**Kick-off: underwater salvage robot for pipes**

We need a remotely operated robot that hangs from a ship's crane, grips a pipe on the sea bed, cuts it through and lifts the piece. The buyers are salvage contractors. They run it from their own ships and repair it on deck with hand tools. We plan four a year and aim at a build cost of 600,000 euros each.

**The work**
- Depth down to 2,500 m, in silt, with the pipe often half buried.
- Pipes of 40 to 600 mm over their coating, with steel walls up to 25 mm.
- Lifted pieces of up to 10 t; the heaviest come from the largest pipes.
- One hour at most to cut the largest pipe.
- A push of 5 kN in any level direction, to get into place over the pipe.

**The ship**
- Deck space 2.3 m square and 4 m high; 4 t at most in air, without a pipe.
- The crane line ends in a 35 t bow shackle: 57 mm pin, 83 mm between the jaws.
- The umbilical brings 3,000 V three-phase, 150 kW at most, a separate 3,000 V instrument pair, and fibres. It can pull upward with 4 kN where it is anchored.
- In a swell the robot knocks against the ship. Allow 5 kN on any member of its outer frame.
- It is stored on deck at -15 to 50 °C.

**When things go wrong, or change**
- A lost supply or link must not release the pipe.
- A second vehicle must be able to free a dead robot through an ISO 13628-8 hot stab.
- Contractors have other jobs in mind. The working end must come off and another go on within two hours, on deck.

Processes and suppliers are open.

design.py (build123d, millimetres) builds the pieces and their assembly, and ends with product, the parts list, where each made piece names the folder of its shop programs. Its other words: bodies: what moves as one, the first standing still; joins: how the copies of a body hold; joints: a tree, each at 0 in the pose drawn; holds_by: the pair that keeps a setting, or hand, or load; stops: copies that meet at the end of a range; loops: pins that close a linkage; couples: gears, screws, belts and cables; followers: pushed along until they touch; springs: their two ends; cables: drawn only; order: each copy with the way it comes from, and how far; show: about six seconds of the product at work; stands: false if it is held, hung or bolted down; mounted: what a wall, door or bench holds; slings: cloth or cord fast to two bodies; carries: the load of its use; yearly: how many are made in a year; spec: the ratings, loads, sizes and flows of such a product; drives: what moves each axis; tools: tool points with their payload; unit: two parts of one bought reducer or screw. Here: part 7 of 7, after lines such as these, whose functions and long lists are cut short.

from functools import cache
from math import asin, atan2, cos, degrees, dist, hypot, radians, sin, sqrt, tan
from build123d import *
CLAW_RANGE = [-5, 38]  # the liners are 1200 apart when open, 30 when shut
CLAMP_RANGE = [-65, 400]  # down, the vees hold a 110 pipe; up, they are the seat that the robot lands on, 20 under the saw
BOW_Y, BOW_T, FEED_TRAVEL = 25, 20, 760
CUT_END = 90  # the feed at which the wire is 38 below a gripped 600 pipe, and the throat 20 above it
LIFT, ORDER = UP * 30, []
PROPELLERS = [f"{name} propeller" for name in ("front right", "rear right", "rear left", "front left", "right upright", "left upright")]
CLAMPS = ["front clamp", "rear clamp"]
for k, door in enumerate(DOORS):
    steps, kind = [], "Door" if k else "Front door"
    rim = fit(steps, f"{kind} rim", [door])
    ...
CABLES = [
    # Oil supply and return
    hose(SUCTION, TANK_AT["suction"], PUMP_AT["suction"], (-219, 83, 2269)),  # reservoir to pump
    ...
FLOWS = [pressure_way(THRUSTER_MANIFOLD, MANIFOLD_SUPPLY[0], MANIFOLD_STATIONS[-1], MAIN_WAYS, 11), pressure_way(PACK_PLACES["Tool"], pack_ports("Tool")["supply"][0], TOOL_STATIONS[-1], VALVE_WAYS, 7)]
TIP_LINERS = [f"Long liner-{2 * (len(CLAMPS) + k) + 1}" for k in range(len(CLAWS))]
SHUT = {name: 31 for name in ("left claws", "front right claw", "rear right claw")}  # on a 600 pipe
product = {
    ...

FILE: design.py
    # Supply rails
    #   3000 V, three phases, 36 A: umbilical socket - junction box - main motor. The pumps idle at 20 bar (67 N m) until the control board asks for more, so the ship's soft starter starts it with 100 A.
    #   3000 V, instrument pair, 0.2 A: umbilical socket - junction box - transformer. It has its own cores and breaker, so controls, cameras and sensors live with the motor stopped, on deck too.
    #     The ship's switchboard has an insulation monitor for each. The earth core ends on the terminal block, and runs on to box, lid, frame, the motor's case and a lug in the bottle.
    #   230 V, 2 A: the transformer in the junction box, with a 3.15 A fuse and an earth-fault relay - winding monitor, and electronics bottle; the bottle's cable also takes the multiplexer's fibres.
    #     The winding monitor reads the motor's thermistors and the box's leak probe behind 10 kV of isolation, and reports to the switchboard on a fibre of its own.
    #   24 V, 16 A: the bottle's power supply - control board, whose fused outputs each have a connector and a cable:
    #     thruster pack 4.2 A and tool pack 3.5 A with RS-485; pump control 1.5 A with RS-485; two lamps 1.7 A each, dimmed; camera 0.5 A; sonar 0.8 A; depth gauge 4-20 mA;
    #     head node 1.5 A with Ethernet; multiplexer 0.3 A, on a fuse of its own.
    #   Oil, 210 bar at most, each pump 20 above what its hardest-working valve needs: main pump, 285 l/min - pressure filter - manifold; tool pump, 89 l/min - tool filter - tool pack;
    #     both - cooler - return filter - reservoir. Wire motor and feed take 63 l/min of the tool pump; the jet pump takes 53 of the main pump, whose thrusters rest during a cut.
    #     The pump, its bell housing and every piston motor drain to the reservoir. Four thrusters at full speed make 30 kW of heat, and the cooler sheds up to 45;
    #     a cut with the jets on makes 13, which cooler and casings shed in still water 23 K above the sea. Motor and bottle cool through their walls.
    # Drives: each driver board pulses up to twelve coils of 0.7 A, two to a valve, and holds each valve's current by a shunt.
    #   Thruster pack, channels 1 to 6, to the manifold's valves 2 to 7: right and left upright, rear right, rear left, front right and front left thruster.
    #   Tool pack, channels 1 to 4, to its own valves: claws, pipe clamps, saw feed, wire motor; channel 5, to the manifold's valve 1: jet pump.
    # Sensors on the head's node: two work cameras; the claws' travel and pressure; the feed's turn counter, which ends the cut; the wire's speed; and its bow, which sets the feed.
    # Brakes: the lock valves on the cylinders and the self-locking lead screw hold without power.
    #   Oil that is locked in at depth keeps the sea's pressure on the way up; the lock valves' reliefs let it off to the tank through the centred valves.
    # Stop: the button on the ship's console opens the motor's 3000 V contactor, as do hot windings or oil; the instrument pair stays live. On a stop or a lost link the control board's two relays cut the packs' 24 V
    #   and the pump's control, so all valves centre: saw and thrusters stop, and the claws stay locked. A leak only raises an alarm. A second vehicle's hot stab opens the claws of a dead robot.
    "cables": CABLES,
    "order": ORDER,
    "show": [
        {"move": {"saw": FEED_TRAVEL, **{name: CLAMP_RANGE[1] for name in CLAMPS}, **{name: CLAW_RANGE[0] for name in SHUT}, **{name: 1080 for name in PROPELLERS}, "pump drive": 720}, "seconds": 1.5},
        {"move": {**SHUT, "pump drive": 1440}, "seconds": 1.3},
        {"move": {name: 393 for name in CLAMPS}, "seconds": 0.5},
        {"move": {"saw": CUT_END, "drive wheel": 2880, "pump drive": 2880}, "seconds": 2, "steady": True},
        {"move": {"saw": FEED_TRAVEL, **{name: 2160 for name in PROPELLERS}}, "seconds": 1},
    ],
    "stands": False,  # it hangs from the ship's crane, by its lift eye
    "mounted": ["Lift eye-1"],
    "carries": [{"on": TIP_LINERS, "newtons": 98100}],
    "spec": {"size": [2000, 2000, None], "grams": 3500000, "volts": 3000, "watts": 150000, "ip": 68, "flows": FLOWS},
}
